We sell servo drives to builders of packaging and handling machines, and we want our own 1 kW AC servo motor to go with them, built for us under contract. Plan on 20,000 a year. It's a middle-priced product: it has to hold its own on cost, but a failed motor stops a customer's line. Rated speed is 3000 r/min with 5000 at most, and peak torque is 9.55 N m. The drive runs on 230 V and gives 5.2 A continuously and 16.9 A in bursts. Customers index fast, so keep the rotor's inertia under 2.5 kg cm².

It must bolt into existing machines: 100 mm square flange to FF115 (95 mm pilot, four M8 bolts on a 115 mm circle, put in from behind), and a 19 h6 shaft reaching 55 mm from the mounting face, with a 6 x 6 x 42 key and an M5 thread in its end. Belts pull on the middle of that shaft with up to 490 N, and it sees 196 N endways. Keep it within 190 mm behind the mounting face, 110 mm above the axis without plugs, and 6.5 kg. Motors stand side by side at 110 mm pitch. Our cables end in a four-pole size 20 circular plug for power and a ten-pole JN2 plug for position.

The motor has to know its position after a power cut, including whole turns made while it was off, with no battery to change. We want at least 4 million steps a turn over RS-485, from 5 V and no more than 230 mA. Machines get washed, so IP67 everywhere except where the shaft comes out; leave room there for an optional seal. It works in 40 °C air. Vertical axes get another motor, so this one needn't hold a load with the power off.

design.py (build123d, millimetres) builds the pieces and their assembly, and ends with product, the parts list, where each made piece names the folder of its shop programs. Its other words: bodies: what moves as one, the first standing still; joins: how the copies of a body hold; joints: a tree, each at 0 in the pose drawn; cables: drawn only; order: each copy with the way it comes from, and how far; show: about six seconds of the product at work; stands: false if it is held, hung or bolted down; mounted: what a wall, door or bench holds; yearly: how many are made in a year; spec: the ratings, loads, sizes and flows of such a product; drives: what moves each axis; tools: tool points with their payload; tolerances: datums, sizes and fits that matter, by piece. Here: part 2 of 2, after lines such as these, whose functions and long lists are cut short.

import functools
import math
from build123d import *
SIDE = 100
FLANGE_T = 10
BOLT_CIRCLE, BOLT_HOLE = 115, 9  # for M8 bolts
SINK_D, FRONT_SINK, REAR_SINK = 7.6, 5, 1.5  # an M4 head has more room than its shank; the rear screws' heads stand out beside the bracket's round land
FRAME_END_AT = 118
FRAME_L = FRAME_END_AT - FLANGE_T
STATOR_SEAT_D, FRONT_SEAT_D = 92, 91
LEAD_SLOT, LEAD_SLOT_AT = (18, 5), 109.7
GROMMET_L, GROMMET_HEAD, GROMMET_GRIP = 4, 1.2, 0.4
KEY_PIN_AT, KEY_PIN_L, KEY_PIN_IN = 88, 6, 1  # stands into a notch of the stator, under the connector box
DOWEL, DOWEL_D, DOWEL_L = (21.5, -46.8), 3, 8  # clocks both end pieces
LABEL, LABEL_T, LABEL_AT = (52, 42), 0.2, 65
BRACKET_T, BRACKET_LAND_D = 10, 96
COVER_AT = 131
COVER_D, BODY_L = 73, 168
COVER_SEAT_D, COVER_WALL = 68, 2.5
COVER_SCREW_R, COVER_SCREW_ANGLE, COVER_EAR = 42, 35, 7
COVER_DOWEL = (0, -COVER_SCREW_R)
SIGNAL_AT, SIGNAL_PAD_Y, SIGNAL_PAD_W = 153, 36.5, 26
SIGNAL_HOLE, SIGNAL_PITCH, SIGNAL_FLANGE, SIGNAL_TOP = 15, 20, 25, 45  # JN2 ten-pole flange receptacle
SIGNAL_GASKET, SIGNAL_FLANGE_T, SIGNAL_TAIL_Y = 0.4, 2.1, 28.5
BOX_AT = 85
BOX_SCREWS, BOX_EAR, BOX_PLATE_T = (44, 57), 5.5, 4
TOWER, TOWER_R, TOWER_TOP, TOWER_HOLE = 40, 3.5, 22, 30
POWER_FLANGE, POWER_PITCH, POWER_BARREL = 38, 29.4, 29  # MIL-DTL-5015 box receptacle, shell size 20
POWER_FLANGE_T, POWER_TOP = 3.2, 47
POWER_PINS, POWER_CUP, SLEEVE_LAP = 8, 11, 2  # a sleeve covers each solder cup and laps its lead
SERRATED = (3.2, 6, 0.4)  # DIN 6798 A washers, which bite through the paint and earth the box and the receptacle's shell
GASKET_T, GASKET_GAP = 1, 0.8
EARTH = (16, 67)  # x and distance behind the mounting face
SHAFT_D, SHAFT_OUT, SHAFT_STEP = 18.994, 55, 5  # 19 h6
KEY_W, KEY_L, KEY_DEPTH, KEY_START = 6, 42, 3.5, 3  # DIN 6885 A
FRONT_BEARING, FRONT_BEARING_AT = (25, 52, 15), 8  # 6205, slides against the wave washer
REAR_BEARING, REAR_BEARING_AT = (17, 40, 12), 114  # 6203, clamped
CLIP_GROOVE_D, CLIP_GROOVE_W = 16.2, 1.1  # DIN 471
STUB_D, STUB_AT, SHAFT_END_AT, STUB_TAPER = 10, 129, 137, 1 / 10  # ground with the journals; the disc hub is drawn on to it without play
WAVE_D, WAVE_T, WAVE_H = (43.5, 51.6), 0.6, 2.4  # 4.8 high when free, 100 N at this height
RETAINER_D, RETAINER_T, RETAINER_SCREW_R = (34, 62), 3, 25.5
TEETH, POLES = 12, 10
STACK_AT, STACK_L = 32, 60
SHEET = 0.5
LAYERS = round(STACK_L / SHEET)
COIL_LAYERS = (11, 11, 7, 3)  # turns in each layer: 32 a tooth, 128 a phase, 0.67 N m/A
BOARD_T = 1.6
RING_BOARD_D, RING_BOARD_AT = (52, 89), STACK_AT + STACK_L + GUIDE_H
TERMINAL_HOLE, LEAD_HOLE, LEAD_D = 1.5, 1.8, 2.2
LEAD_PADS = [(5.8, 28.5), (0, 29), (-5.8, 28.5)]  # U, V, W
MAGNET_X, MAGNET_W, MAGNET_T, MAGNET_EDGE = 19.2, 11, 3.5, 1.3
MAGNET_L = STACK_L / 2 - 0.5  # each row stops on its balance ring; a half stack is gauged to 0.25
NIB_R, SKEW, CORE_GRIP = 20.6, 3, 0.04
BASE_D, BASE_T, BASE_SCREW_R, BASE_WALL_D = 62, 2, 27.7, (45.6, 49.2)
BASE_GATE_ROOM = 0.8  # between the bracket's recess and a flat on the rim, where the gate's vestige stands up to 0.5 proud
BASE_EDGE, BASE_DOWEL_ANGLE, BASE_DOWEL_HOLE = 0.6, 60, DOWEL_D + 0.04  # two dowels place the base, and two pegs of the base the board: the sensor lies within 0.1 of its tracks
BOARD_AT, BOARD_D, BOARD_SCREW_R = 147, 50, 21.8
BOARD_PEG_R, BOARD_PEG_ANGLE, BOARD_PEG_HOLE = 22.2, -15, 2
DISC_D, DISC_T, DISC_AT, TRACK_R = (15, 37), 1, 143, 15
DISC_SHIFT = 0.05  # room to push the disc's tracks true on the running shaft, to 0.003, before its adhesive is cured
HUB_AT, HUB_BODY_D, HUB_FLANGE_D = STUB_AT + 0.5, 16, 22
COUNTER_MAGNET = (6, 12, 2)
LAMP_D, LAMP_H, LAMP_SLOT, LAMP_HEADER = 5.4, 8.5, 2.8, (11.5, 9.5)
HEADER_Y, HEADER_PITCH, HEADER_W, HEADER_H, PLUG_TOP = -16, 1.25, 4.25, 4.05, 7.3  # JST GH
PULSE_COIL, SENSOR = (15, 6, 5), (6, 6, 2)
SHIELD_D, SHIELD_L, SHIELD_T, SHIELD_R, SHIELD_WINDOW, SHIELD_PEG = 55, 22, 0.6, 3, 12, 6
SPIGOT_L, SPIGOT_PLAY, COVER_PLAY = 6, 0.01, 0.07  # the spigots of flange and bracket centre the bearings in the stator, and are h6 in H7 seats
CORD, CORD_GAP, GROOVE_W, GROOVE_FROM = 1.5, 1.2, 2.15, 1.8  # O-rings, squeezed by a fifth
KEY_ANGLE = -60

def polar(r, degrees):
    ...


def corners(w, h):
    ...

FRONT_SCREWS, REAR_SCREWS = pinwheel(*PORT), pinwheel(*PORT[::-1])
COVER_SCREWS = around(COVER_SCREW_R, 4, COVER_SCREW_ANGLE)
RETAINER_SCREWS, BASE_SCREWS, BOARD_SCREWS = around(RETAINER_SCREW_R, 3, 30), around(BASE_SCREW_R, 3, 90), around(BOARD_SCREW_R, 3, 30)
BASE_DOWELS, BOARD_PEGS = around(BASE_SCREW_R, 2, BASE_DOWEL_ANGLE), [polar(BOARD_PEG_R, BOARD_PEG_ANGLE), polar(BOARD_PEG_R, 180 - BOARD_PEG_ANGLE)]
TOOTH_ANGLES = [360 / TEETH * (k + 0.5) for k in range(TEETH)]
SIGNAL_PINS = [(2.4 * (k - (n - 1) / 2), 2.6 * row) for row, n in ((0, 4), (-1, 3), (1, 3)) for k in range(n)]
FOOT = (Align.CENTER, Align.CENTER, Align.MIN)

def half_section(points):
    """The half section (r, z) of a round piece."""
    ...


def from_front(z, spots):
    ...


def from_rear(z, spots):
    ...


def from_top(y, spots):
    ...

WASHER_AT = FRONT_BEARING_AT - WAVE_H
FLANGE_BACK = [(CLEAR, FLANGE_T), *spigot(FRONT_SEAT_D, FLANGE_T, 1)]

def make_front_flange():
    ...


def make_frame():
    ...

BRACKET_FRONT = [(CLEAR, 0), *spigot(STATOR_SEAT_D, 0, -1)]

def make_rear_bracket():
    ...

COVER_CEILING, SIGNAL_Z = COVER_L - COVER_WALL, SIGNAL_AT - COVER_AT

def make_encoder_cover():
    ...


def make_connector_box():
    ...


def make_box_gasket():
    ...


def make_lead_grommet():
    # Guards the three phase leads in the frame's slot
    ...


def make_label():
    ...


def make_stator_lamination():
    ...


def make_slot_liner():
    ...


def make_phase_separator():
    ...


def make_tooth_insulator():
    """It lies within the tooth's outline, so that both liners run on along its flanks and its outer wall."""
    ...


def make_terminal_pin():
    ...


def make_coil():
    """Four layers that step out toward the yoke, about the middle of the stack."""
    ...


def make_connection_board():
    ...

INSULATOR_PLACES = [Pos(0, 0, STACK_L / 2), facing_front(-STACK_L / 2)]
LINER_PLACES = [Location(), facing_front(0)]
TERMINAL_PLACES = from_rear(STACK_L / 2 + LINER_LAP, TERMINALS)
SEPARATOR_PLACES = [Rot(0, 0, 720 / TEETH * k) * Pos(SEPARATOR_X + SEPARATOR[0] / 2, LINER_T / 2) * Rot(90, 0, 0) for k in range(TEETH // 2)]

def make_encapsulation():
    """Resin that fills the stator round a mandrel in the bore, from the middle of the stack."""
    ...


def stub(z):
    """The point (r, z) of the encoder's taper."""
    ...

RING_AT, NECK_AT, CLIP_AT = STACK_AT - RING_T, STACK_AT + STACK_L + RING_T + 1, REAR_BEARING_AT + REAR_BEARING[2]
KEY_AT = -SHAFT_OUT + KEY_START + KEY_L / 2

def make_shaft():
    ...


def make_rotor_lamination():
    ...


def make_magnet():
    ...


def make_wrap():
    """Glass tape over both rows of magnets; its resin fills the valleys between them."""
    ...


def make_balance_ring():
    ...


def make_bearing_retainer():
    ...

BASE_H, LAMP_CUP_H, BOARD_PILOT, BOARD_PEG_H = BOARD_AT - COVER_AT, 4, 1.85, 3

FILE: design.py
def make_encoder_base():
    inner, outer = BASE_WALL_D[0] / 2, BASE_WALL_D[1] / 2
    with BuildPart() as base:
        revolve(half_section([(HUB_BODY_D / 2 + 0.5, 0), (BASE_D / 2 - 0.1 - BASE_EDGE, 0), (BASE_D / 2 - 0.1, BASE_EDGE), (BASE_D / 2 - 0.15, BASE_T),  # the chamfer clears the corner of the bracket's recess
                              (outer + 0.1, BASE_T, 0.3), (outer - 0.15, BASE_H - 0.5), (inner + 0.15, BASE_H - 0.5), (inner - 0.1, BASE_T, 0.6), (HUB_BODY_D / 2 + 0.6, BASE_T)]), Axis.Z)
        with Locations((BASE_D / 2 - BASE_GATE_ROOM, 0)):  # flat for the gate
            Box(BASE_GATE_ROOM, BASE_D, BASE_T, align=(Align.MIN, Align.CENTER, Align.MIN), mode=Mode.SUBTRACT)
        with Locations(BOARD_SCREWS):  # posts for the board
            Cone(2.6, 2.35, BASE_H, align=FOOT)
        with Locations(from_front(BASE_H, BOARD_SCREWS)):
            Cone(BOARD_PILOT / 2 + 0.03, BOARD_PILOT / 2 - 0.05, 6, align=FOOT, mode=Mode.SUBTRACT)
        with Locations(BOARD_SCREWS):  # cored from below
            Cone(1.35, 1.2, BASE_H - 7.5, align=FOOT, mode=Mode.SUBTRACT)
        peg, post = BOARD_PEG_HOLE / 2 - 0.02, BASE_H - 0.5
        with Locations(BOARD_PEGS):  # pegs for the board, which fits on them one way only
            Cone(1.7, 1.5, post, align=FOOT)
        for (x, y), along in zip(BOARD_PEGS, (peg, peg - 0.2)):  # the far one is oval, and only stops the board from turning
            with BuildSketch(Plane.XY.offset(post)):
                with Locations((x, y)):
                    Ellipse(along, peg)
            extrude(amount=BOARD_PEG_H)
            chamfer(base.edges(Select.LAST).group_by(Axis.Z)[-1], 0.3)
        with Locations((TRACK_R, 0, BASE_T)):  # cup for the lamp
            Cone(LAMP_D / 2 + 1.5, LAMP_D / 2 + 1.4, LAMP_CUP_H, align=FOOT)
            Cone(LAMP_D / 2 + 0.03, LAMP_D / 2 + 0.1, LAMP_CUP_H, align=FOOT, mode=Mode.SUBTRACT)
        with BuildSketch(Plane.XY.offset(BASE_T)):  # its leads leave through a slot in cup and wall, and rise outside, away from the disc
            with Locations((TRACK_R + 1, 0)):
                Rectangle(outer - TRACK_R, LAMP_SLOT, align=(Align.MIN, Align.CENTER))
        extrude(amount=BASE_H, taper=-1, mode=Mode.SUBTRACT)
        with Locations(BASE_SCREWS):
            Cone(1.7, 1.75, BASE_T, align=FOOT, mode=Mode.SUBTRACT)
        with BuildSketch():  # a hole and a slot for the dowels
            with Locations(BASE_DOWELS[0]):
                Circle(BASE_DOWEL_HOLE / 2)
            with Locations(BASE_DOWELS[1]):
                SlotCenterToCenter(0.4, BASE_DOWEL_HOLE, rotation=BASE_DOWEL_ANGLE)
        extrude(amount=BASE_T, mode=Mode.SUBTRACT)
    return base.part


HUB_SEAT, HUB_SOCKET = DISC_AT - HUB_AT, SHAFT_END_AT - HUB_AT + 1
HUB_OUTSIDE = [(HUB_BODY_D / 2 - 0.3, 0), (HUB_BODY_D / 2, 0.3), (HUB_BODY_D / 2, HUB_SEAT - 2, 0.4), (HUB_FLANGE_D / 2 - 0.3, HUB_SEAT - 2), (HUB_FLANGE_D / 2, HUB_SEAT - 1.7), (HUB_FLANGE_D / 2, HUB_SEAT)]
HUB_SPIGOT = [(DISC_D[0] / 2 - 0.35, HUB_SEAT + DISC_T), (DISC_D[0] / 2 - DISC_SHIFT, HUB_SEAT + DISC_T - 0.3), (DISC_D[0] / 2 - DISC_SHIFT, HUB_SEAT)]
HUB_POCKET = [(COUNTER_MAGNET[1] / 2 + 0.35, HUB_SEAT + DISC_T), (COUNTER_MAGNET[1] / 2 + 0.05, HUB_SEAT + DISC_T - 0.3), (COUNTER_MAGNET[1] / 2 + 0.05, HUB_SEAT), (1.7, HUB_SEAT)]
HUB_BORE = [(stub(HUB_AT)[0] + 0.5, 0), *((stub(HUB_AT + depth)[0], depth) for depth in (0.5, HUB_SOCKET)), (1.7, HUB_SOCKET)]


def make_disc_hub():
    with BuildPart() as hub:
        revolve(half_section([*HUB_OUTSIDE, *HUB_SPIGOT[::-1], *HUB_POCKET, *HUB_BORE[::-1]]), Axis.Z)
    return hub.part


BOARD_HOLE = 2.6


def make_encoder_board():
    with BuildPart() as board:
        with BuildSketch():
            Circle(BOARD_D / 2)
            for spots, d in ((BOARD_SCREWS, BOARD_HOLE), (BOARD_PEGS, BOARD_PEG_HOLE)):
                with Locations(spots):
                    Circle(d / 2, mode=Mode.SUBTRACT)
        extrude(amount=BOARD_T)
    return board.part


SHIELD_WINDOW_Z = COVER_CEILING - SIGNAL_Z


def make_magnetic_shield():
    """A drawn cup, its bottom on z = 0, with a window for the harness, whose edge is tumbled round."""
    r = SHIELD_D / 2
    with BuildPart() as shield:
        revolve(half_section([(SHIELD_PEG / 2 + 0.1, 0), (r, 0, SHIELD_R + SHIELD_T), (r, SHIELD_L), (r - SHIELD_T, SHIELD_L), (r - SHIELD_T, SHIELD_T, SHIELD_R), (SHIELD_PEG / 2 + 0.1, SHIELD_T)]), Axis.Z)
        with Locations(from_top(0, [(0, SHIELD_WINDOW_Z)])):
            Cylinder(SHIELD_WINDOW / 2, SHIELD_D, align=FOOT, mode=Mode.SUBTRACT)
    return shield.part


# ---------------------------------------------------------------- bought parts


def make_ring(bore, outside, length):
    with BuildPart() as ring:
        with BuildSketch():
            Circle(outside / 2)
            Circle(bore / 2, mode=Mode.SUBTRACT)
        extrude(amount=length)
    return ring.part


def make_block(length, width, height):
    with BuildPart() as block:
        Box(length, width, height, align=FOOT)
    return block.part


def ball_row(bore, outside, width, play=0):
    """The ring that the balls sweep."""
    return Pos(0, 0, width / 2) * Torus((bore + outside) / 4, 0.147 * (outside - bore) + play, mode=Mode.PRIVATE)


def make_inner_ring(bore, outside, width):
    a, b = bore / 2, (bore + 0.32 * (outside - bore)) / 2
    with BuildPart() as ring:
        revolve(half_section([(a, 0.5), (a + 0.5, 0), (b, 0), (b, width), (a + 0.5, width), (a, width - 0.5)]), Axis.Z)
        add(ball_row(bore, outside, width, 0.05), mode=Mode.SUBTRACT)
    return ring.part


def make_outer_ring(bore, outside, width):
    """With its balls and seals."""
    a, b = (bore + 0.34 * (outside - bore)) / 2, outside / 2
    with BuildPart() as ring:
        revolve(half_section([(a, 0), (b - 0.5, 0), (b, 0.5), (b, width - 0.5), (b - 0.5, width), (a, width)]), Axis.Z)
        add(ball_row(bore, outside, width))
    return ring.part


def make_wave_washer():
    wave = (WAVE_H - WAVE_T) / 2
    rims = [Edge.make_spline([(*polar(d / 2, a), wave + wave * math.cos(math.radians(3 * a))) for a in range(0, 360, 10)], periodic=True) for d in WAVE_D]
    with BuildPart() as washer:
        extrude(Face.make_surface_from_curves(*rims), amount=WAVE_T, dir=(0, 0, 1))
    return washer.part


def make_circlip():
    inner, back, lug, lug_w, gap, eye = CLIP_GROOVE_D / 2, 2.3, 3.8, 3.4, 3.3, 1.7
    across = (gap + lug_w) / 2
    with BuildPart() as ring:
        with BuildSketch() as flat:
            with Locations((0, 0.2 * back)):
                Circle(inner + 0.8 * back)
            with Locations((-across, -0.6 * inner), (across, -0.6 * inner)):
                Rectangle(lug_w, inner + lug, align=(Align.CENTER, Align.MAX))
            Circle(inner + lug, mode=Mode.INTERSECT)
            Circle(inner, mode=Mode.SUBTRACT)
            Rectangle(gap, inner + 2 * lug, align=(Align.CENTER, Align.MAX), mode=Mode.SUBTRACT)
            fillet(flat.vertices(), 0.15 * back)
            down = math.sqrt((inner + lug - eye) ** 2 - across**2)
            with Locations((-across, -down), (across, -down)):
                Circle(eye / 2, mode=Mode.SUBTRACT)
        extrude(amount=1)
    return ring.part


def make_key():
    with BuildPart() as key:
        with BuildSketch():
            SlotOverall(KEY_L, KEY_W)
        extrude(amount=KEY_W)
        chamfer(key.edges().filter_by(Plane.XY), 0.3)
    return key.part


def make_o_ring(seat_d):
    with BuildPart() as ring:
        Torus((seat_d - CORD) / 2, CORD / 2)
    return ring.part


def make_dowel(length):
    with BuildPart() as pin:
        Cylinder(DOWEL_D / 2, length, align=FOOT)
        chamfer(pin.edges().filter_by(GeomType.CIRCLE), 0.3)
    return pin.part


def make_cap_screw(d, length):
    head, key = {3: (5.5, 2.5), 4: (7, 3)}[d]
    with BuildPart() as screw:
        revolve(half_section([(0, -length), (0.38 * d, -length), (d / 2, 0.12 * d - length), (d / 2, 0), (head / 2, 0), (head / 2, 0.9 * d), (0.45 * head, d), (0, d)]), Axis.Z)
        with BuildSketch(Plane.XY.offset(d)):
            RegularPolygon(key / 2, 6, major_radius=False)
        extrude(amount=-0.55 * d, mode=Mode.SUBTRACT)
    return screw.part


def make_pan_screw(d, length, point=False):
    head, high = {2.2: (4.2, 1.8), 2.5: (5, 2.1), 3: (5.6, 2.4), 4: (8, 3.1)}[d]
    tip = [(0.1 * d, -length), (d / 2, 0.8 * d - length)] if point else [(0.38 * d, -length), (d / 2, 0.12 * d - length)]
    with BuildPart() as screw:
        revolve(half_section([(0, -length), *tip, (d / 2, 0), (head / 2, 0), (head / 2, high, 0.55 * high), (0, high)]), Axis.Z)
        with BuildSketch(Plane.XY.offset(high)):
            Rectangle(0.52 * head, 0.13 * head)
            Rectangle(0.13 * head, 0.52 * head)
        extrude(amount=-0.55 * high, mode=Mode.SUBTRACT)
    return screw.part


POWER_FOOT = TOWER_TOP + GASKET_GAP
POWER_INSERT = (-5, 9)  # from the flange's underside


def make_power_receptacle():
    top = POWER_TOP - POWER_FOOT
    with BuildPart() as shell:
        with BuildSketch():
            RectangleRounded(POWER_FLANGE, POWER_FLANGE, 2.5)
            with Locations(corners(POWER_PITCH, POWER_PITCH)):
                Circle(1.6, mode=Mode.SUBTRACT)
        extrude(amount=POWER_FLANGE_T)
        revolve(half_section([(0, POWER_INSERT[0]), (POWER_BARREL / 2 - 0.5, POWER_INSERT[0]), (POWER_BARREL / 2, POWER_INSERT[0] + 0.5), (POWER_BARREL / 2, 0), (15, 0), (15, POWER_FLANGE_T + 1.5), (15.9, POWER_FLANGE_T + 2.4), (15.9, top - 8.8), (15.1, top - 8),  # 1 1/4-18 coupling thread
                         (14.2, top - 8), (14.2, top - 2.5), (14.6, top - 2.1), (14.6, top - 0.5), (14.1, top), (0, top)]), Axis.Z)
        with Locations((0, 0, POWER_INSERT[1])):
            Cylinder(12.8, top, align=FOOT, mode=Mode.SUBTRACT)
        with Locations((0, 12.8, POWER_INSERT[1])):  # polarising key
            Box(2, 2, top - POWER_INSERT[1] - 1.5, align=FOOT)
        with Locations(corners(POWER_PINS, POWER_PINS)):
            Cylinder(1.2, 2 * top, mode=Mode.SUBTRACT)
    return shell.part


def make_power_contact():
    cup, tip = POWER_CUP - POWER_FOOT, POWER_TOP - POWER_FOOT - 5.5
    with BuildPart() as pin:
        revolve(half_section([(0, cup + 5), (1.3, cup + 5), (1.3, cup), (1.8, cup), (1.8, POWER_INSERT[0]), (1.2, POWER_INSERT[0]), (1.2, tip, 1), (0, tip)]), Axis.Z)
    return pin.part


def make_contact_sleeve():
    """Shrunk over the solder cup, and down on to the lead."""
    cup, wall = POWER_CUP - POWER_FOOT, 0.4
    inside = [(LEAD_D / 2, cup - SLEEVE_LAP), (1.8, cup), (1.8, POWER_INSERT[0])]
    with BuildPart() as sleeve:
        revolve(half_section([*inside, *((r + wall, z) for r, z in inside[::-1])]), Axis.Z)
    return sleeve.part


def make_serrated_washer():
    """DIN 6798 A, pressed flat."""
    with BuildPart() as washer:
        add(make_ring(*SERRATED))
        with PolarLocations(SERRATED[1] / 2, 9):
            Box(1.2, 0.3, 4 * SERRATED[2], mode=Mode.SUBTRACT)
    return washer.part


SIGNAL_FOOT = SIGNAL_PAD_Y + SIGNAL_GASKET
SIGNAL_INSERT = (-4.5, 3.5)


def make_signal_receptacle():
    top = SIGNAL_TOP - SIGNAL_FOOT
    with BuildPart() as shell:
        with BuildSketch():
            RectangleRounded(SIGNAL_FLANGE, SIGNAL_FLANGE, 2.5)
            with Locations(corners(SIGNAL_PITCH, SIGNAL_PITCH)):
                Circle(1.35, mode=Mode.SUBTRACT)
        extrude(amount=SIGNAL_FLANGE_T)
        revolve(half_section([(0, SIGNAL_INSERT[0]), (6.9, SIGNAL_INSERT[0]), (7.35, SIGNAL_INSERT[0] + 0.5), (7.35, top - 5), (6.9, top - 4.6), (6.9, top - 3.4), (7.35, top - 3), (7.35, top - 0.4), (7, top), (0, top)]), Axis.Z)
        with Locations((0, 0, SIGNAL_INSERT[1])):
            Cylinder(6, top, align=FOOT, mode=Mode.SUBTRACT)
        with Locations((0, 6, SIGNAL_INSERT[1])):  # polarising key
            Box(1.4, 1.4, top - SIGNAL_INSERT[1] - 1, align=FOOT)
        with Locations(SIGNAL_PINS):
            Cylinder(0.4, 2 * top, mode=Mode.SUBTRACT)
    return shell.part


def make_signal_contact():
    tail, tip = SIGNAL_TAIL_Y - SIGNAL_FOOT, SIGNAL_TOP - SIGNAL_FOOT - 2
    with BuildPart() as pin:
        revolve(half_section([(0, tail), (0.7, tail), (0.7, SIGNAL_INSERT[0]), (0.4, SIGNAL_INSERT[0]), (0.4, tip - 0.4), (0.15, tip), (0, tip)]), Axis.Z)
    return pin.part


def make_flange_gasket(side, pitch, bore, screw_hole, thickness):
    with BuildPart() as gasket:
        with BuildSketch():
            RectangleRounded(side, side, (side - pitch) / 2)
            Circle(bore / 2, mode=Mode.SUBTRACT)
            with Locations(corners(pitch, pitch)):
                Circle(screw_hole / 2, mode=Mode.SUBTRACT)
        extrude(amount=thickness)
    return gasket.part


LUG_T, LUG_END, LUG_TUBE, LOCK_WASHER_T = 1.6, 14, 4.2, 0.9


def make_earth_lug():
    palm, barrel = 8, 7
    with BuildPart() as lug:
        with BuildSketch():
            Circle(palm / 2)
            with Locations((palm / 4, 0)):
                Rectangle(palm / 2 + 0.2, palm)
            Circle(4.3 / 2, mode=Mode.SUBTRACT)
        extrude(amount=LUG_T)
        with BuildSketch(Plane.YZ.offset(palm / 2)):
            with Locations((0, LUG_T / 2)):
                RectangleRounded(palm, LUG_T, 0.2 * LUG_T)
        with BuildSketch(Plane.YZ.offset(LUG_END - barrel)):
            with Locations((0, LUG_TUBE / 2)):
                RectangleRounded(LUG_TUBE, LUG_TUBE, LUG_TUBE / 2 - 0.02)
        loft()
        with BuildSketch(Plane.YZ.offset(LUG_END - barrel)):
            with Locations((0, LUG_TUBE / 2)):
                Circle(LUG_TUBE / 2)
                Circle(1.3, mode=Mode.SUBTRACT)
        extrude(amount=barrel)
    return lug.part


def make_lock_washer():
    """DIN 127 B, pressed flat."""
    with BuildPart() as washer:
        add(make_ring(4.6, 7.6, LOCK_WASHER_T))
        with Locations(Pos(3.8, 0, LOCK_WASHER_T / 2) * Rot(30, 0, 0)):
            Box(3.8, 0.28, 4 * LOCK_WASHER_T, mode=Mode.SUBTRACT)
    return washer.part


def make_lamp():
    r = LAMP_D / 2
    with BuildPart() as lamp:
        revolve(half_section([(0, 0), (r, 0), (r, LAMP_CUP_H), (r - 0.35, LAMP_CUP_H), (r - 0.35, LAMP_H, 1.8), (0, LAMP_H)]), Axis.Z)
    return lamp.part


PLUG_W = 2.6


def make_header(poles):
    with BuildPart() as header:
        Box((poles + 1) * HEADER_PITCH + 2, HEADER_W, HEADER_H, align=FOOT)
        with Locations((0, 0, 1)):
            Box((poles + 1) * HEADER_PITCH, PLUG_W, HEADER_H, align=FOOT, mode=Mode.SUBTRACT)
        with Locations((0, PLUG_W / 2, 1)):  # slot for the plug's key
            Box(1.2, 2, HEADER_H, align=FOOT, mode=Mode.SUBTRACT)
    return header.part


def make_plug(poles):
    with BuildPart() as plug:
        Box((poles + 1) * HEADER_PITCH, PLUG_W, PLUG_TOP - 1, align=FOOT)
        chamfer(plug.edges().group_by(Axis.Z)[0], 0.3)
        with Locations((0, PLUG_W / 2, 0.5)):
            Box(1, 1.2, PLUG_TOP - 1.5, align=FOOT)
        with Locations((0, 0, PLUG_TOP - 3)):
            with GridLocations(HEADER_PITCH, 0, poles, 1):
                Box(1, 1.4, 2, align=FOOT, mode=Mode.SUBTRACT)
    return plug.part


# ---------------------------------------------------------------- assembly

MOTOR = Plane(origin=(0, 0, SIDE / 2), x_dir=(-1, 0, 0), z_dir=(0, 1, 0)).location
ROTOR = MOTOR * Rot(0, 0, KEY_ANGLE)
STACK = MOTOR * Pos(0, 0, STACK_AT + STACK_L / 2)
TOOTH_PLACES = [STACK * Rot(0, 0, angle) for angle in TOOTH_ANGLES]
BOX = MOTOR * from_top(SIDE / 2, [(0, BOX_AT)])[0]
SIGNAL = MOTOR * from_top(SIGNAL_FOOT, [(0, SIGNAL_AT)])[0]
LUG = MOTOR * from_top(SIDE / 2, [EARTH])[0] * Rot(0, 0, 180)
BOARD_TOP = BOARD_AT + BOARD_T
LAMP_SOCKET = MOTOR * Pos(*LAMP_HEADER, BOARD_TOP) * Rot(0, 0, 90)
BOX_SEATS, POWER_SEATS = from_rear(BOX_PLATE_T, corners(*BOX_SCREWS)), from_rear(POWER_FOOT + POWER_FLANGE_T, corners(POWER_PITCH, POWER_PITCH))
CORD_FROM = GROOVE_FROM + GROOVE_W / 2


def at(z, x=0, y=0):
    return MOTOR * Pos(x, y, z)


if __name__ == "__main__":
    stator_lamination, rotor_lamination, magnet, balance_ring = make_stator_lamination(), make_rotor_lamination(), make_magnet(), make_balance_ring()
    dowel, power_contact, signal_contact, washer = make_dowel(DOWEL_L), make_power_contact(), make_signal_contact(), make_serrated_washer()
    separator, sleeve = make_phase_separator(), make_contact_sleeve()
    end_screw, cover_screw, retainer_screw, base_screw = make_cap_screw(4, 16), make_cap_screw(3, 12), make_cap_screw(3, 10), make_cap_screw(3, 8)
    power_screw, signal_screw, board_screw = make_pan_screw(3, 10), make_pan_screw(2.5, 8), make_pan_screw(2.2, 6.5, point=True)
    assembly = Compound(children=[
        at(FLANGE_T) * make_frame(),  # Frame-1
        at(0) * make_front_flange(),  # Front flange-1
        at(FRAME_END_AT) * make_rear_bracket(),  # Rear bracket-1
        at(COVER_AT) * make_encoder_cover(),  # Encoder cover-1
        BOX * make_connector_box(),  # Connector box-1
        BOX * Pos(0, 0, (GASKET_GAP - GASKET_T) / 2) * make_box_gasket(),  # Box gasket-1
        MOTOR * from_top(SIDE / 2, [(0, LEAD_SLOT_AT)])[0] * make_lead_grommet(),  # Lead grommet-1
        at(LABEL_AT, SIDE / 2) * Rot(0, 90, 0) * make_label(),  # Rating label-1
        *[tooth * Pos(0, 0, layer * SHEET - STACK_L / 2) * stator_lamination for tooth in TOOTH_PLACES for layer in range(LAYERS)],  # Stator lamination
        *[tooth * place * make_tooth_insulator() for tooth in TOOTH_PLACES for place in INSULATOR_PLACES],  # Tooth insulator
        *[tooth * place * make_slot_liner() for tooth in TOOTH_PLACES for place in LINER_PLACES],  # Slot liner
        *[tooth * make_coil() for tooth in TOOTH_PLACES],  # Coil
        *[tooth * place * make_terminal_pin() for tooth in TOOTH_PLACES for place in TERMINAL_PLACES],  # Terminal pin
        *[STACK * place * separator for place in SEPARATOR_PLACES],  # Phase separator
        MOTOR * from_top(STATOR_SEAT_D / 2 - KEY_PIN_IN, [(0, KEY_PIN_AT)])[0] * make_dowel(KEY_PIN_L),  # Stator key pin-1
        at(RING_BOARD_AT) * make_connection_board(),  # Connection board-1
        STACK * make_encapsulation(),  # Encapsulation-1
        ROTOR * make_shaft(),  # Shaft-1
        ROTOR * Pos(SHAFT_D / 2 - KEY_DEPTH, 0, KEY_AT) * Rot(0, 90, 0) * make_key(),  # Key-1
        *[ROTOR * Pos(0, 0, STACK_AT + layer * SHEET) * Rot(0, 0, SKEW * (2 * layer // LAYERS)) * rotor_lamination for layer in range(LAYERS)],  # Rotor lamination
        *[ROTOR * Pos(0, 0, STACK_AT + row * (STACK_L - MAGNET_L)) * Rot(0, 0, SKEW * row + 360 / POLES * pole) * magnet for row in range(2) for pole in range(POLES)],  # Magnet
        ROTOR * Pos(0, 0, STACK_AT) * make_wrap(),  # Retaining wrap-1
        *[ROTOR * Pos(0, 0, z) * balance_ring for z in (RING_AT, STACK_AT + STACK_L)],  # Balance ring
        at(FRONT_BEARING_AT) * make_inner_ring(*FRONT_BEARING),  # Front bearing inner-1
        at(FRONT_BEARING_AT) * make_outer_ring(*FRONT_BEARING),  # Front bearing outer-1
        at(REAR_BEARING_AT) * make_inner_ring(*REAR_BEARING),  # Rear bearing inner-1
        at(REAR_BEARING_AT) * make_outer_ring(*REAR_BEARING),  # Rear bearing outer-1
        at(WASHER_AT) * make_wave_washer(),  # Wave washer-1
        at(CLIP_AT) * make_circlip(),  # Circlip-1
        at(REAR_BEARING_AT - RETAINER_T) * make_bearing_retainer(),  # Bearing retainer-1
        at(COVER_AT) * make_encoder_base(),  # Encoder base-1
        at(COVER_AT + BASE_T, TRACK_R) * make_lamp(),  # Encoder lamp-1
        ROTOR * Pos(0, 0, HUB_AT) * make_disc_hub(),  # Disc hub-1
        at(DISC_AT) * make_ring(*DISC_D, DISC_T),  # Code disc-1
        at(DISC_AT) * make_ring(*COUNTER_MAGNET),  # Counter magnet-1
        at(DISC_AT) * cover_screw,  # Hub screw-1
        at(BOARD_AT) * make_encoder_board(),  # Encoder board-1
        at(BOARD_AT - SENSOR[2], TRACK_R) * make_block(*SENSOR),  # Light sensor-1
        at(BOARD_TOP) * make_block(*PULSE_COIL),  # Pulse coil-1
        at(BOARD_TOP, 0, HEADER_Y) * make_header(5),  # Harness header-1
        at(BOARD_TOP + 1, 0, HEADER_Y) * make_plug(5),  # Harness plug-1
        LAMP_SOCKET * make_header(2),  # Lamp header-1
        LAMP_SOCKET * Pos(0, 0, 1) * make_plug(2),  # Lamp plug-1
        at(COVER_AT + COVER_CEILING) * Rot(0, 180, 0) * make_magnetic_shield(),  # Magnetic shield-1
        BOX * Pos(0, 0, POWER_FOOT) * make_power_receptacle(),  # Power receptacle-1
        *[BOX * Pos(x, y, POWER_FOOT) * power_contact for x, y in corners(POWER_PINS, POWER_PINS)],  # Power contact
        *[BOX * Pos(x, y, POWER_FOOT) * sleeve for x, y in corners(POWER_PINS, POWER_PINS)],  # Contact sleeve
        BOX * Pos(0, 0, TOWER_TOP + (GASKET_GAP - GASKET_T) / 2) * make_flange_gasket(POWER_FLANGE, POWER_PITCH, TOWER_HOLE, 3.4, GASKET_T),  # Power gasket-1
        SIGNAL * make_signal_receptacle(),  # Encoder receptacle-1
        *[SIGNAL * Pos(x, y) * signal_contact for x, y in SIGNAL_PINS],  # Encoder contact
        SIGNAL * Pos(0, 0, -SIGNAL_GASKET - 0.05) * make_flange_gasket(SIGNAL_FLANGE, SIGNAL_PITCH, SIGNAL_HOLE, 2.7, SIGNAL_GASKET + 0.1),  # Encoder gasket-1
        LUG * make_earth_lug(),  # Earth lug-1
        LUG * Pos(0, 0, LUG_T) * make_lock_washer(),  # Earth washer-1
        LUG * Pos(0, 0, LUG_T + LOCK_WASHER_T) * make_pan_screw(4, 8),  # Earth screw-1
        at(FLANGE_T + CORD_FROM) * make_o_ring(FRONT_SEAT_D),  # Front O-ring-1
        at(FRAME_END_AT - CORD_FROM) * make_o_ring(STATOR_SEAT_D),  # Rear O-ring-1
        at(COVER_AT + CORD_FROM) * make_o_ring(COVER_SEAT_D),  # Cover O-ring-1
        *[at(z - DOWEL_L / 2, *spot) * dowel for z, spot in ((FLANGE_T, DOWEL), (FRAME_END_AT, DOWEL), *((COVER_AT, spot) for spot in (COVER_DOWEL, *BASE_DOWELS)))],  # Dowel
        *[MOTOR * place * end_screw for place in from_front(FRONT_SINK, FRONT_SCREWS)],  # Flange screw
        *[MOTOR * place * end_screw for place in from_rear(FRAME_END_AT + BRACKET_T - REAR_SINK, REAR_SCREWS)],  # Bracket screw
        *[MOTOR * place * cover_screw for place in from_rear(COVER_AT + COVER_EAR, COVER_SCREWS)],  # Cover screw
        *[MOTOR * place * retainer_screw for place in from_front(REAR_BEARING_AT - RETAINER_T, RETAINER_SCREWS)],  # Retainer screw
        *[MOTOR * place * base_screw for place in from_rear(COVER_AT + BASE_T, BASE_SCREWS)],  # Base screw
        *[MOTOR * place * board_screw for place in from_rear(BOARD_TOP, BOARD_SCREWS)],  # Board screw
        *[BOX * place * washer for place in BOX_SEATS],  # Box washer
        *[BOX * place * Pos(0, 0, SERRATED[2]) * power_screw for place in BOX_SEATS],  # Box screw
        *[BOX * place * washer for place in POWER_SEATS],  # Receptacle washer
        *[BOX * place * Pos(0, 0, SERRATED[2]) * power_screw for place in POWER_SEATS],  # Power receptacle screw
        *[SIGNAL * place * signal_screw for place in from_rear(SIGNAL_FLANGE_T, corners(SIGNAL_PITCH, SIGNAL_PITCH))],  # Encoder receptacle screw
    ])


def copies(piece, count):
    return [f"{piece}-{k + 1}" for k in range(count)]


def made(piece, material, finish, **more):
    return {piece: {"folder": piece.lower().replace(" ", "_"), "material": material, "finish": finish, **more}}


def bought(piece, name, finish, material=None, grams=None, **more):
    return {piece: {"bought": name, "finish": finish, **({"material": material, "grams": grams} if material else {}), **more}}


def spot(place, point=(0, 0, 0)):
    return [round(v, 3) for v in (place * Pos(point)).position]


def way(place, direction):
    return [round(v, 4) for v in (place * Pos(direction)).position - place.position]


def spigot_fit(turned, way):
    """An end piece's datums, which are its joint face and its spigot, and the fit of the lands on both sides of the O-ring."""
    r, root = turned[1]
    lands = [[r, 0, root + way * along] for along in (GROOVE_FROM / 2, (GROOVE_FROM + GROOVE_W + SPIGOT_L) / 2)]
    return {"datums": [[0, -(r + SIDE / 2) / 2, root], lands[0]], "features": [{"at": land, "size": "h6"} for land in lands]}


def cable(d, colour, place, points):
    return {"d": d, "finish": f"{colour} plastic", "through": [["stator", spot(place, point), way(place, direction)] for point, direction in points]}


def put(names, source=None, travel=10, **more):
    return {"put": [names] if isinstance(names, str) else names, **({"from": source, "travel": travel} if source else {}), **more}


FRONT, REAR, UP, DOWN = [0, -1, 0], [0, 1, 0], [0, 0, 1], [0, 0, -1]
BLACK, SCREW_BLACK = "black paint", "blackened steel"
POWER_RECEPTACLE = "circular box receptacle JL10-2E20-4PE, shell size 20, 4 pins, 500 V 23 A, IP67"
SIGNAL_RECEPTACLE = "circular flange receptacle JN2AS10ML2, 10 pins, 200 V 3 A, IP67"
SERRATED_WASHER = "serrated lock washer M3, DIN 6798 A, 3.2 x 6 x 0.4, captive on its screw"
STATOR_SHEETS = copies("Stator lamination", TEETH * LAYERS)
STACKS = [STATOR_SHEETS[k * LAYERS:(k + 1) * LAYERS] for k in range(TEETH)]

ROTOR_SHEETS, MAGNETS, COILS = copies("Rotor lamination", LAYERS), copies("Magnet", 2 * POLES), copies("Coil", TEETH)
INSULATORS, LINERS = copies("Tooth insulator", 2 * TEETH), copies("Slot liner", 2 * TEETH)
BRACKET_DOWELS = copies("Dowel", 5)[2:]
TERMINAL_PINS, SEPARATORS, SLEEVES = copies("Terminal pin", 2 * TEETH), copies("Phase separator", TEETH // 2), copies("Contact sleeve", 4)
POWER_CONTACTS, SIGNAL_CONTACTS = copies("Power contact", 4), copies("Encoder contact", len(SIGNAL_PINS))


def tooth_steps(k):
    """A segment is stacked, capped, pinned, lined and wound on its own; the wraps on its pins are then dip soldered."""
    return [put(STACKS[k][0]), *(put(sheet, REAR, 2) for sheet in STACKS[k][1:]),
            put(INSULATORS[2 * k], REAR), put(INSULATORS[2 * k + 1], FRONT), put(TERMINAL_PINS[2 * k:2 * k + 2], REAR),
            put(LINERS[2 * k], way(TOOTH_PLACES[k], (0, 1, 0))), put(LINERS[2 * k + 1], way(TOOTH_PLACES[k], (0, -1, 0))), put(COILS[k], in_place="wound")]


def with_washer(screw, washer):
    """Four screws as sold, each with its captive washer."""
    return [{"group": a.lower(), "steps": [put(a), put(b, DOWN, 12)]} for a, b in zip(copies(screw, 4), copies(washer, 4))]


# Each power lead is 100 or more long above the frame: it is drawn out through the tower, soldered and sleeved in the open, and coils up in the box as the receptacle is turned into its place
BEND, GROMMET_TOP = 7, SIDE / 2 + GROMMET_HEAD
SLEEVE_Y = SIDE / 2 + POWER_CUP - SLEEVE_LAP
LOW_Y, HIGH_Y = SLEEVE_Y - BEND, GROMMET_TOP + BEND
LOOP_R, LOOP_LANE, EARTH_LANE = 13.5, 2.4, 18
PHASE_CUPS, EARTH_CUP = (-405, -315, -225), -495  # degrees round the box from the label's side, U, V, W


def round_the_box(angle, r, y, inward=0.1, fall=0):
    """A point of a lead that runs anticlockwise round the receptacle, seen from above."""
    (x, z), (dx, dz), (ix, iz) = polar(r, angle), polar(1, angle - 90), polar(-inward, angle)
    return (x, y, BOX_AT + z), (dx + ix, -fall, dz + iz)


def into_cup(angle):
    """Along the floor of the box, and up through its sleeve into the solder cup at that angle."""
    (x, _, z), (dx, _, dz) = round_the_box(angle, POWER_PINS / math.sqrt(2), 0, 0)
    return [round_the_box(angle + 90, LOOP_R, LOW_Y), ((x - BEND * dx, LOW_Y, z - BEND * dz), (dx, 0, dz)), ((x, SLEEVE_Y, z), (0, 1, 0)), ((x, SLEEVE_Y + SLEEVE_LAP + 4, z), (0, 1, 0))]


def phase_lead(x, y, cup):
    """From the connection board up through the grommet, then in a flat spiral under the box's ceiling, and down to its cup."""
    dx, dz = polar(1, -30)
    rise = [((x, y, RING_BOARD_AT + BOARD_T), (0, 0, 1)), ((x, y + BEND, LEAD_SLOT_AT), (0, 1, 0)), ((x, GROMMET_TOP, LEAD_SLOT_AT), (0, 1, 0)), ((x + BEND * dx, HIGH_Y, LEAD_SLOT_AT + BEND * dz), (dx, 0, dz))]
    spiral = [round_the_box(angle, LOOP_R + LOOP_LANE * (angle - cup - 90) / 90, HIGH_Y) for angle in range(0, cup + 179, -45)]
    return [*rise, *spiral, *into_cup(cup)]


def earth_lead():
    """From its lug once round the floor of the box."""
    mouth, y = EARTH[0] - LUG_END, SIDE / 2 + LUG_TUBE / 2
    return [((mouth + 5, y, EARTH[1]), (-1, 0, 0)), *(round_the_box(angle, EARTH_LANE, y, 0) for angle in range(-90, EARTH_CUP + 179, -45)), *into_cup(EARTH_CUP)]


def harness_wire(k, pin):
    """From the plug, in a loop of 140 or more round the inside of the shield, and through its window to a contact: the cover lies beside the motor while the plug is put in."""
    x, over, r = (k - 2) * HEADER_PITCH, BOARD_TOP + 12, 10
    lap = [((*polar(2 * r - x, angle), over), (*polar(1, angle - 90), 0)) for angle in range(0, -181, -45)]
    return [((x, HEADER_Y, BOARD_TOP + PLUG_TOP - 2), (0, 0, 1)), ((x, HEADER_Y, over - 4), (0, 0, 1)), ((x, HEADER_Y + 4, over), (0, 1, 0)), ((x, 0, over), (0, 1, 0)), ((r, r - x, over), (1, 0, 0)), *lap,
            ((-r, r - x, over - 3), (1, 0, -0.3)), ((x, 2 * r, SIGNAL_AT - pin[1] / 2), (0, 1, 0)), ((pin[0], SIGNAL_TAIL_Y, SIGNAL_AT - pin[1]), (0, 1, 0))]


def lamp_wire(side):
    """Out through the slot in the base, up outside its wall, and over the board's edge into the lamp's plug."""
    y, low, lane, over, r = side * HEADER_PITCH / 2, COVER_AT + BASE_T + 1.5, BOARD_D / 2 + 0.5, BOARD_TOP + PLUG_TOP + 2.5, 2
    plug = (LAMP_HEADER[0], LAMP_HEADER[1] + y)
    return [((TRACK_R + LAMP_D / 2 - 0.1, y, low), (1, 0, 0)), ((lane - r, y, low), (1, 0, 0)), ((lane, y, low + r), (0, 0, 1)), ((lane, y, over - r), (0, 0, 1)), ((lane - r, y, over), (-1, 0, 0)),
            ((plug[0] + r, plug[1], over), (-1, 0, 0)), ((*plug, over - r), (0, 0, -1)), ((*plug, BOARD_TOP + PLUG_TOP - 2), (0, 0, -1))]


product = {
    "name": "AC servo motor, 1 kW, 3000 r/min, 100 mm flange",
    "yearly": 20000,
    "pieces": {
        **made("Frame", "aluminium 6063-T6", BLACK),
        **made("Front flange", "aluminium A380", BLACK),  # the mounting face is masked and stays bright
        **made("Rear bracket", "aluminium A380", BLACK),
        **made("Encoder cover", "aluminium A380", BLACK),
        **made("Connector box", "aluminium A380", BLACK),
        **made("Box gasket", "rubber NBR", "black rubber"),
        **made("Lead grommet", "rubber NBR", "black rubber"),
        **made("Rating label", "PET", "white plastic"),
        **made("Stator lamination", "electrical steel M400-50A", "steel"),
        **made("Tooth insulator", "PPS-GF40", "#e6dcc3 plastic"),
        **made("Slot liner", "PET", "white plastic"),
        **made("Phase separator", "PET", "white plastic"),
        **made("Connection board", "FR4", "green plastic"),
        **made("Shaft", "steel C45", "bright steel"),
        **made("Rotor lamination", "electrical steel M400-50A", "steel"),
        **made("Balance ring", "aluminium 6061-T6", "aluminium"),
        **made("Bearing retainer", "structural steel S355", "zinc steel"),
        **made("Encoder base", "PPS-GF40", "dark grey plastic"),
        **made("Disc hub", "aluminium 6061-T6", "aluminium"),
        **made("Encoder board", "FR4", "green plastic"),
        **made("Magnetic shield", "steel DC01", "zinc steel"),
        **bought("Coil", f"enamelled copper winding wire 1.12 mm, class F, {sum(COIL_LAYERS)} turns wound on the tooth", "copper", "copper", 46),
        **bought("Terminal pin", "coil terminal pin 1.2 x 10, pointed, with knurled foot, tinned copper", "tin", "copper, tinned", 0.1),
        **bought("Encapsulation", "filled epoxy potting resin, class F, poured", "dark grey plastic", "epoxy resin", 190),
        **bought("Magnet", f"crowned magnet {MAGNET_W} x {MAGNET_T} x {MAGNET_L}, neodymium N42SH, nickel plated", "nickel", "neodymium magnet", 7),
        **bought("Retaining wrap", "glass-fibre banding tape with epoxy resin, 0.3 mm, wound", "clear", "glass fibre", 14),
        **bought("Key", "parallel key DIN6885 A 6 x 6 x 42, steel C45", "bright steel", "steel C45", 11.4),
        **bought("Front bearing inner", "BEARING 6205", "bright steel"),
        **bought("Front bearing outer", "BEARING 6205", "bright steel"),
        **bought("Rear bearing inner", "BEARING 6203", "bright steel"),
        **bought("Rear bearing outer", "BEARING 6203", "bright steel"),
        **bought("Wave washer", "wave spring washer for bearing 6205, 51.6 x 43.5 x 0.6, 100 N", "bright steel", "spring steel", 2.85, flexible=True),
        **bought("Circlip", "shaft circlip DIN 471 17 x 1, groove 16.2 x 1.1", "blackened spring steel", "spring steel", 0.83, flexible=True),
        **bought("Code disc", "glass code disc 37 x 15 x 1, 1024 lines with nonius tracks", "clear", "glass", 2.2),
        **bought("Counter magnet", "ring magnet 12 x 6 x 2, magnetised across, neodymium", "nickel", "neodymium magnet", 1.27),
        **bought("Encoder lamp", "collimated infrared LED, TO-46, 850 nm, 1.5 V 50 mA, 125 C, with leads", "gold", "steel", 0.4),
        **bought("Light sensor", "photodiode array chip for nonius code discs, with 13-bit interpolator, signal calibration and lamp control, 5 V, 125 C", "black plastic", "epoxy resin", 0.15),
        **bought("Pulse coil", "Wiegand pulse sensor, 15 mm, surface mount, 125 C", "black plastic", "copper", 1.2),
        **bought("Harness header", "board header JST GH BM05B-GHS-TBT, 5 poles, keyed, 1 A, 105 C", "#e6dcc3 plastic", "PA6", 0.2),
        **bought("Harness plug", "crimp plug JST GH GHR-05V-S, 5 poles, keyed, 1 A, 105 C", "white plastic", "PBT-GF30", 0.15),
        **bought("Lamp header", "board header JST GH BM02B-GHS-TBT, 2 poles, keyed, 1 A, 105 C", "#e6dcc3 plastic", "PA6", 0.1),
        **bought("Lamp plug", "crimp plug JST GH GHR-02V-S, 2 poles, keyed, 1 A, 105 C", "white plastic", "PBT-GF30", 0.08),
        **bought("Power receptacle", POWER_RECEPTACLE, BLACK, "aluminium", 36),
        **bought("Power contact", POWER_RECEPTACLE, "silver", "copper", 1.6),
        **bought("Contact sleeve", "heat-shrink sleeve 4.8 x 9, polyolefin, 600 V, 125 C", "black plastic", "polyolefin", 0.05, flexible=True),
        **bought("Power gasket", "flange gasket for MIL-DTL-5015 shell size 20, 1 mm, NBR", "black rubber", "rubber NBR", 1),
        **bought("Encoder receptacle", SIGNAL_RECEPTACLE, "black plastic", "PBT-GF30", 5),
        **bought("Encoder contact", SIGNAL_RECEPTACLE, "gold", "copper", 0.1),
        **bought("Encoder gasket", "flange gasket for JN2 receptacles, 0.5 mm, NBR", "black rubber", "rubber NBR", 0.3),
        **bought("Earth lug", "bare ring terminal 2.5 mm2, M4", "tin", "copper, tinned", 1.5),
        **bought("Earth washer", "spring lock washer M4, DIN 127 B, 4.1 x 7.6 x 0.9", "zinc steel", "zinc steel", 0.19),
        **bought("Earth screw", "ISO7045 M4x8", "zinc steel"),
        **bought("Front O-ring", "ORING 88x1.5", "black rubber"),
        **bought("Rear O-ring", "ORING 89x1.5", "black rubber"),
        **bought("Cover O-ring", "ORING 65x1.5", "black rubber"),
        **bought("Dowel", "ISO2338 3x8", "bright steel"),
        **bought("Stator key pin", "ISO2338 3x6", "bright steel"),
        **bought("Flange screw", "ISO4762 M4x16", SCREW_BLACK),
        **bought("Bracket screw", "ISO4762 M4x16", SCREW_BLACK),
        **bought("Cover screw", "ISO4762 M3x12", SCREW_BLACK),
        **bought("Hub screw", "ISO4762 M3x12", "stainless steel"),
        **bought("Retainer screw", "ISO4762 M3x10", "zinc steel"),
        **bought("Base screw", "ISO4762 M3x8", "zinc steel"),
        **bought("Board screw", "TAPPING 2.2x6.5", "zinc steel"),
        **bought("Box screw", "ISO7045 M3x10", SCREW_BLACK),
        **bought("Box washer", SERRATED_WASHER, SCREW_BLACK, "spring steel", 0.06),
        **bought("Receptacle washer", SERRATED_WASHER, SCREW_BLACK, "spring steel", 0.06),
        **bought("Power receptacle screw", "ISO7045 M3x10", SCREW_BLACK),
        **bought("Encoder receptacle screw", "ISO7045 M2.5x8", SCREW_BLACK),
    },
    "bodies": {
        "stator": ["Frame-1"],
        "rotor": ["Shaft-1", "Key-1", *ROTOR_SHEETS, *MAGNETS, "Retaining wrap-1", *copies("Balance ring", 2), "Front bearing inner-1", "Rear bearing inner-1", "Circlip-1", "Disc hub-1", "Code disc-1", "Counter magnet-1", "Hub screw-1"],
    },
    "joins": [  # machine screws are set in threadlocker, but not those that carry the earth: the lug's, the box's and the power receptacle's
        *([a, b, "glue"] for stack in (*STACKS, ROTOR_SHEETS) for a, b in zip(stack, stack[1:])),  # bonding varnish, baked
        *([stack[end], "Encapsulation-1", "glue"] for stack in STACKS for end in (0, -1)),  # the resin wets every sheet, and the frame is shrunk over the whole ring
        *([name, "Encapsulation-1", "glue"] for name in (*COILS, *INSULATORS, *SEPARATORS, "Connection board-1", "Frame-1")),
        *([pin, other, how] for k, pin in enumerate(TERMINAL_PINS) for other, how in ((INSULATORS[k // 2 * 2], "press"), (COILS[k // 2], "solder"), ("Connection board-1", "solder"))),
        *([name, "Shaft-1", "press"] for name in (*ROTOR_SHEETS, *copies("Balance ring", 2), "Front bearing inner-1", "Rear bearing inner-1", "Key-1")),
        *([name, f"Balance ring-{k // POLES + 1}", "glue"] for k, name in enumerate(MAGNETS)),
        *([name, "Retaining wrap-1", "glue"] for name in MAGNETS),
        *([name, "Frame-1", "press"] for name in ("Dowel-1", "Dowel-2", "Stator key pin-1", "Lead grommet-1")), *([name, "Rear bracket-1", "press"] for name in BRACKET_DOWELS),
        ["Code disc-1", "Disc hub-1", "glue"], ["Counter magnet-1", "Disc hub-1", "glue"], ["Encoder lamp-1", "Encoder base-1", "glue"],
        *([name, "Encoder board-1", "solder"] for name in ("Light sensor-1", "Pulse coil-1", "Harness header-1", "Lamp header-1")),
        ["Harness plug-1", "Harness header-1", "press"], ["Lamp plug-1", "Lamp header-1", "press"], *([sleeve, contact, "press"] for sleeve, contact in zip(SLEEVES, POWER_CONTACTS)),
        *([name, shell, "press"] for names, shell in ((POWER_CONTACTS, "Power receptacle-1"), (SIGNAL_CONTACTS, "Encoder receptacle-1")) for name in names),  # as sold
        ["Magnetic shield-1", "Encoder cover-1", "glue"], ["Rating label-1", "Frame-1", "glue"],
    ],
    "joints": [{"name": "shaft", "type": "hinge", "on": "stator", "moves": "rotor", "at": spot(at(FRONT_BEARING_AT + FRONT_BEARING[2] / 2)), "axis": FRONT}],
    "drives": [{"joint": "shaft", "by": ["Coil-1", "Magnet-1"], "rated": 3.18, "peak": 9.55, "speed": 5000 * 6, "brake": False}],
    "tools": [{"on": "Shaft-1", "at": spot(at(-SHAFT_OUT / 2)), "payload_kg": 50}],  # 490 N across the middle of the shaft end
    # Supplies, both from the separate servo drive, which also holds the fuses, the overload trip and the stop circuit (safe torque off); there is no brake and no fan:
    #   power: three phases, 200 V class, 5.2 A rated and 16.9 A peak; power receptacle pins A, B, C; three 1.25 mm2 leads to the connection board, four coils a phase in series, in star
    #   earth: power receptacle pin D; a 1.5 mm2 lead to its own screw in the frame; the box stands bare on the bare frame, and eight screws with serrated washers bond it and the receptacle's shell
    #   encoder: 5 V, 0.23 A at most; encoder receptacle; five 0.08 mm2 wires (5 V, 0 V, RS-485 pair, screen) to the encoder board's keyed plug
    #   encoder lamp: 15 mA when new and 28 at most, regulated by the light sensor; two wires to its keyed plug on the encoder board; the light sensor, the temperature sensor, and the pulse coil with the counter that it powers sit on that board
    "cables": [
        *(cable(LEAD_D, colour, MOTOR, phase_lead(*pad, cup)) for colour, pad, cup in zip(("red", "white", "blue"), LEAD_PADS, PHASE_CUPS)),
        cable(LEAD_D, "green", MOTOR, earth_lead()),
        *(cable(0.9, colour, MOTOR, harness_wire(k, SIGNAL_PINS[pin])) for k, (colour, pin) in enumerate((("green", 0), ("white", 1), ("blue", 5), ("black", 2), ("red", 3)))),
        *(cable(0.5, colour, MOTOR, lamp_wire(side)) for colour, side in (("red", 1), ("black", -1))),
    ],
    "order": [
        *({"group": f"tooth {k + 1}", "steps": tooth_steps(k)} for k in range(TEETH)),
        {"group": "stator core", "steps": [put("@tooth 1"), *(put(f"@tooth {k + 1}", REAR, 85) for k in range(1, TEETH)), put(SEPARATORS, REAR, 80), put("Connection board-1", REAR)]},  # on a bore mandrel, which stays in until the resin has set
        {"group": "rotor", "steps": [
            put("Shaft-1"), put("Balance ring-1", REAR, 115), *(put(sheet, REAR, 110) for sheet in ROTOR_SHEETS), put("Balance ring-2", REAR, 50),  # the sheets go on as two baked stacks
            *(put(name, way(ROTOR, (*polar(1, k // POLES * SKEW + 360 / POLES * k), 0))) for k, name in enumerate(MAGNETS)),
            put("Retaining wrap-1", in_place="wound"), put(["Front bearing inner-1", "Front bearing outer-1"], FRONT, 80)]},
        {"group": "front end", "steps": [put("Front flange-1"), put("Front O-ring-1", REAR, 15), put("Wave washer-1", REAR, 20)]},
        {"group": "rear end", "steps": [
            put("Rear bracket-1"), put(["Rear bearing inner-1", "Rear bearing outer-1"], FRONT, 20), put("Bearing retainer-1", FRONT), put(copies("Retainer screw", 3), FRONT),
            put("Rear O-ring-1", FRONT), put(["Cover O-ring-1", *BRACKET_DOWELS], REAR)]},
        {"group": "hub", "steps": [put("Disc hub-1"), put("Counter magnet-1", REAR)]},
        {"group": "board", "steps": [put("Encoder board-1"), put("Light sensor-1", FRONT), put("Pulse coil-1", REAR), put(["Harness header-1", "Lamp header-1"], REAR)]},
        {"group": "cover", "steps": [
            put("Encoder cover-1"), put("Magnetic shield-1", FRONT, 40), put("Encoder gasket-1", UP), put(["Encoder receptacle-1", *SIGNAL_CONTACTS], UP, 15), put(copies("Encoder receptacle screw", 4), UP)]},
        {"group": "receptacle", "steps": [put(["Power receptacle-1", *POWER_CONTACTS]), put("Power gasket-1", DOWN, 20), put(SLEEVES, DOWN)]},
        *with_washer("Box screw", "Box washer"), *with_washer("Power receptacle screw", "Receptacle washer"),
        {"group": "stator", "steps": [
            put("Frame-1"), put("Stator key pin-1", UP), put("@stator core", REAR, 100), put("Encapsulation-1", in_place="poured"), put("Lead grommet-1", UP), put("Dowel-1", FRONT), put("Dowel-2", REAR)]},
        # The rotor stands in the press, the shoulder of its shaft end on a sleeve anvil, and the stator comes down over it on the fixture's guide posts
        # A tube drives the rear bearing by its inner ring while the front bearing is still free, so no ball carries the force
        put("@rotor"), put("@stator", REAR, 130), put("@rear end", REAR, 30), put(copies("Bracket screw", 4), REAR, 25), put("Circlip-1", REAR, 15),
        # Two long centres in the shaft's ends hold it true against the magnets' pull while the anvil is drawn off and the flange slides on over one of them
        put("@front end", FRONT, 80), put(copies("Flange screw", 4), FRONT, 25),
        # The four leads stand out through the box's tower, and are soldered to the receptacle above it
        put("Earth lug-1", UP), put("Earth washer-1", UP), put("Earth screw-1", UP, 15), put("Box gasket-1", UP), put("Connector box-1", UP, 20), *(put(f"@{name.lower()}", UP, 20) for name in copies("Box screw", 4)),
        put("@receptacle", UP, 40), *(put(f"@{name.lower()}", UP, 30) for name in copies("Power receptacle screw", 4)),
        # The disc goes on the hub that is already tight, and is centred by its tracks under a microscope as the shaft turns, then bonded under ultraviolet light
        put("Encoder base-1", REAR), put(copies("Base screw", 3), REAR, 25), put("Encoder lamp-1", REAR, 15), put("@hub", REAR, 20), put("Hub screw-1", REAR, 20), put("Code disc-1", REAR),
        # The signals are calibrated against a reference encoder; the harness, which hangs on the cover, is plugged in before that is closed
        put("@board", REAR), put(copies("Board screw", 3), REAR), put("Lamp plug-1", REAR), put("Harness plug-1", REAR), put("@cover", REAR, 30), put(copies("Cover screw", 4), REAR, 40),
        put("Rating label-1", way(MOTOR, (1, 0, 0))), put("Key-1", way(ROTOR, (1, 0, 0))),
    ],
    "show": [
        *({"move": {"shaft": 90 * k}, "seconds": 0.6} for k in (1, 2, 3, 4)),
        {"move": {"shaft": 1440}, "seconds": 2, "steady": True}, {"move": {"shaft": 0}, "seconds": 2},
    ],
    "tolerances": {
        "Front flange": spigot_fit(FLANGE_BACK, 1),
        "Rear bracket": spigot_fit(BRACKET_FRONT, -1),
        "Frame": {"features": [{"at": [d / 2, 0, z], "size": "H7"} for d, z in ((FRONT_SEAT_D, SPIGOT_L / 2), (STATOR_SEAT_D, FRAME_L - SPIGOT_L / 2))]},
    },
    "stands": False,
    "mounted": ["Front flange-1"],
    "spec": {
        "grams": 5700, "size": [SIDE, SHAFT_OUT + BODY_L, SIDE + POWER_TOP], "volts": 230, "watts": 1000, "ip": 67, "mates": [["Front flange-1", f"PCD {BOLT_CIRCLE}"]],
        "loads": [{"on": "Shaft-1", "newtons": 490, "way": [0, 0, -1], "at": spot(at(-SHAFT_OUT / 2))}, {"on": "Shaft-1", "newtons": 196, "way": REAR, "at": spot(at(-SHAFT_OUT))}, {"joint": "shaft", "newton_metres": 9.55}],
    },
}
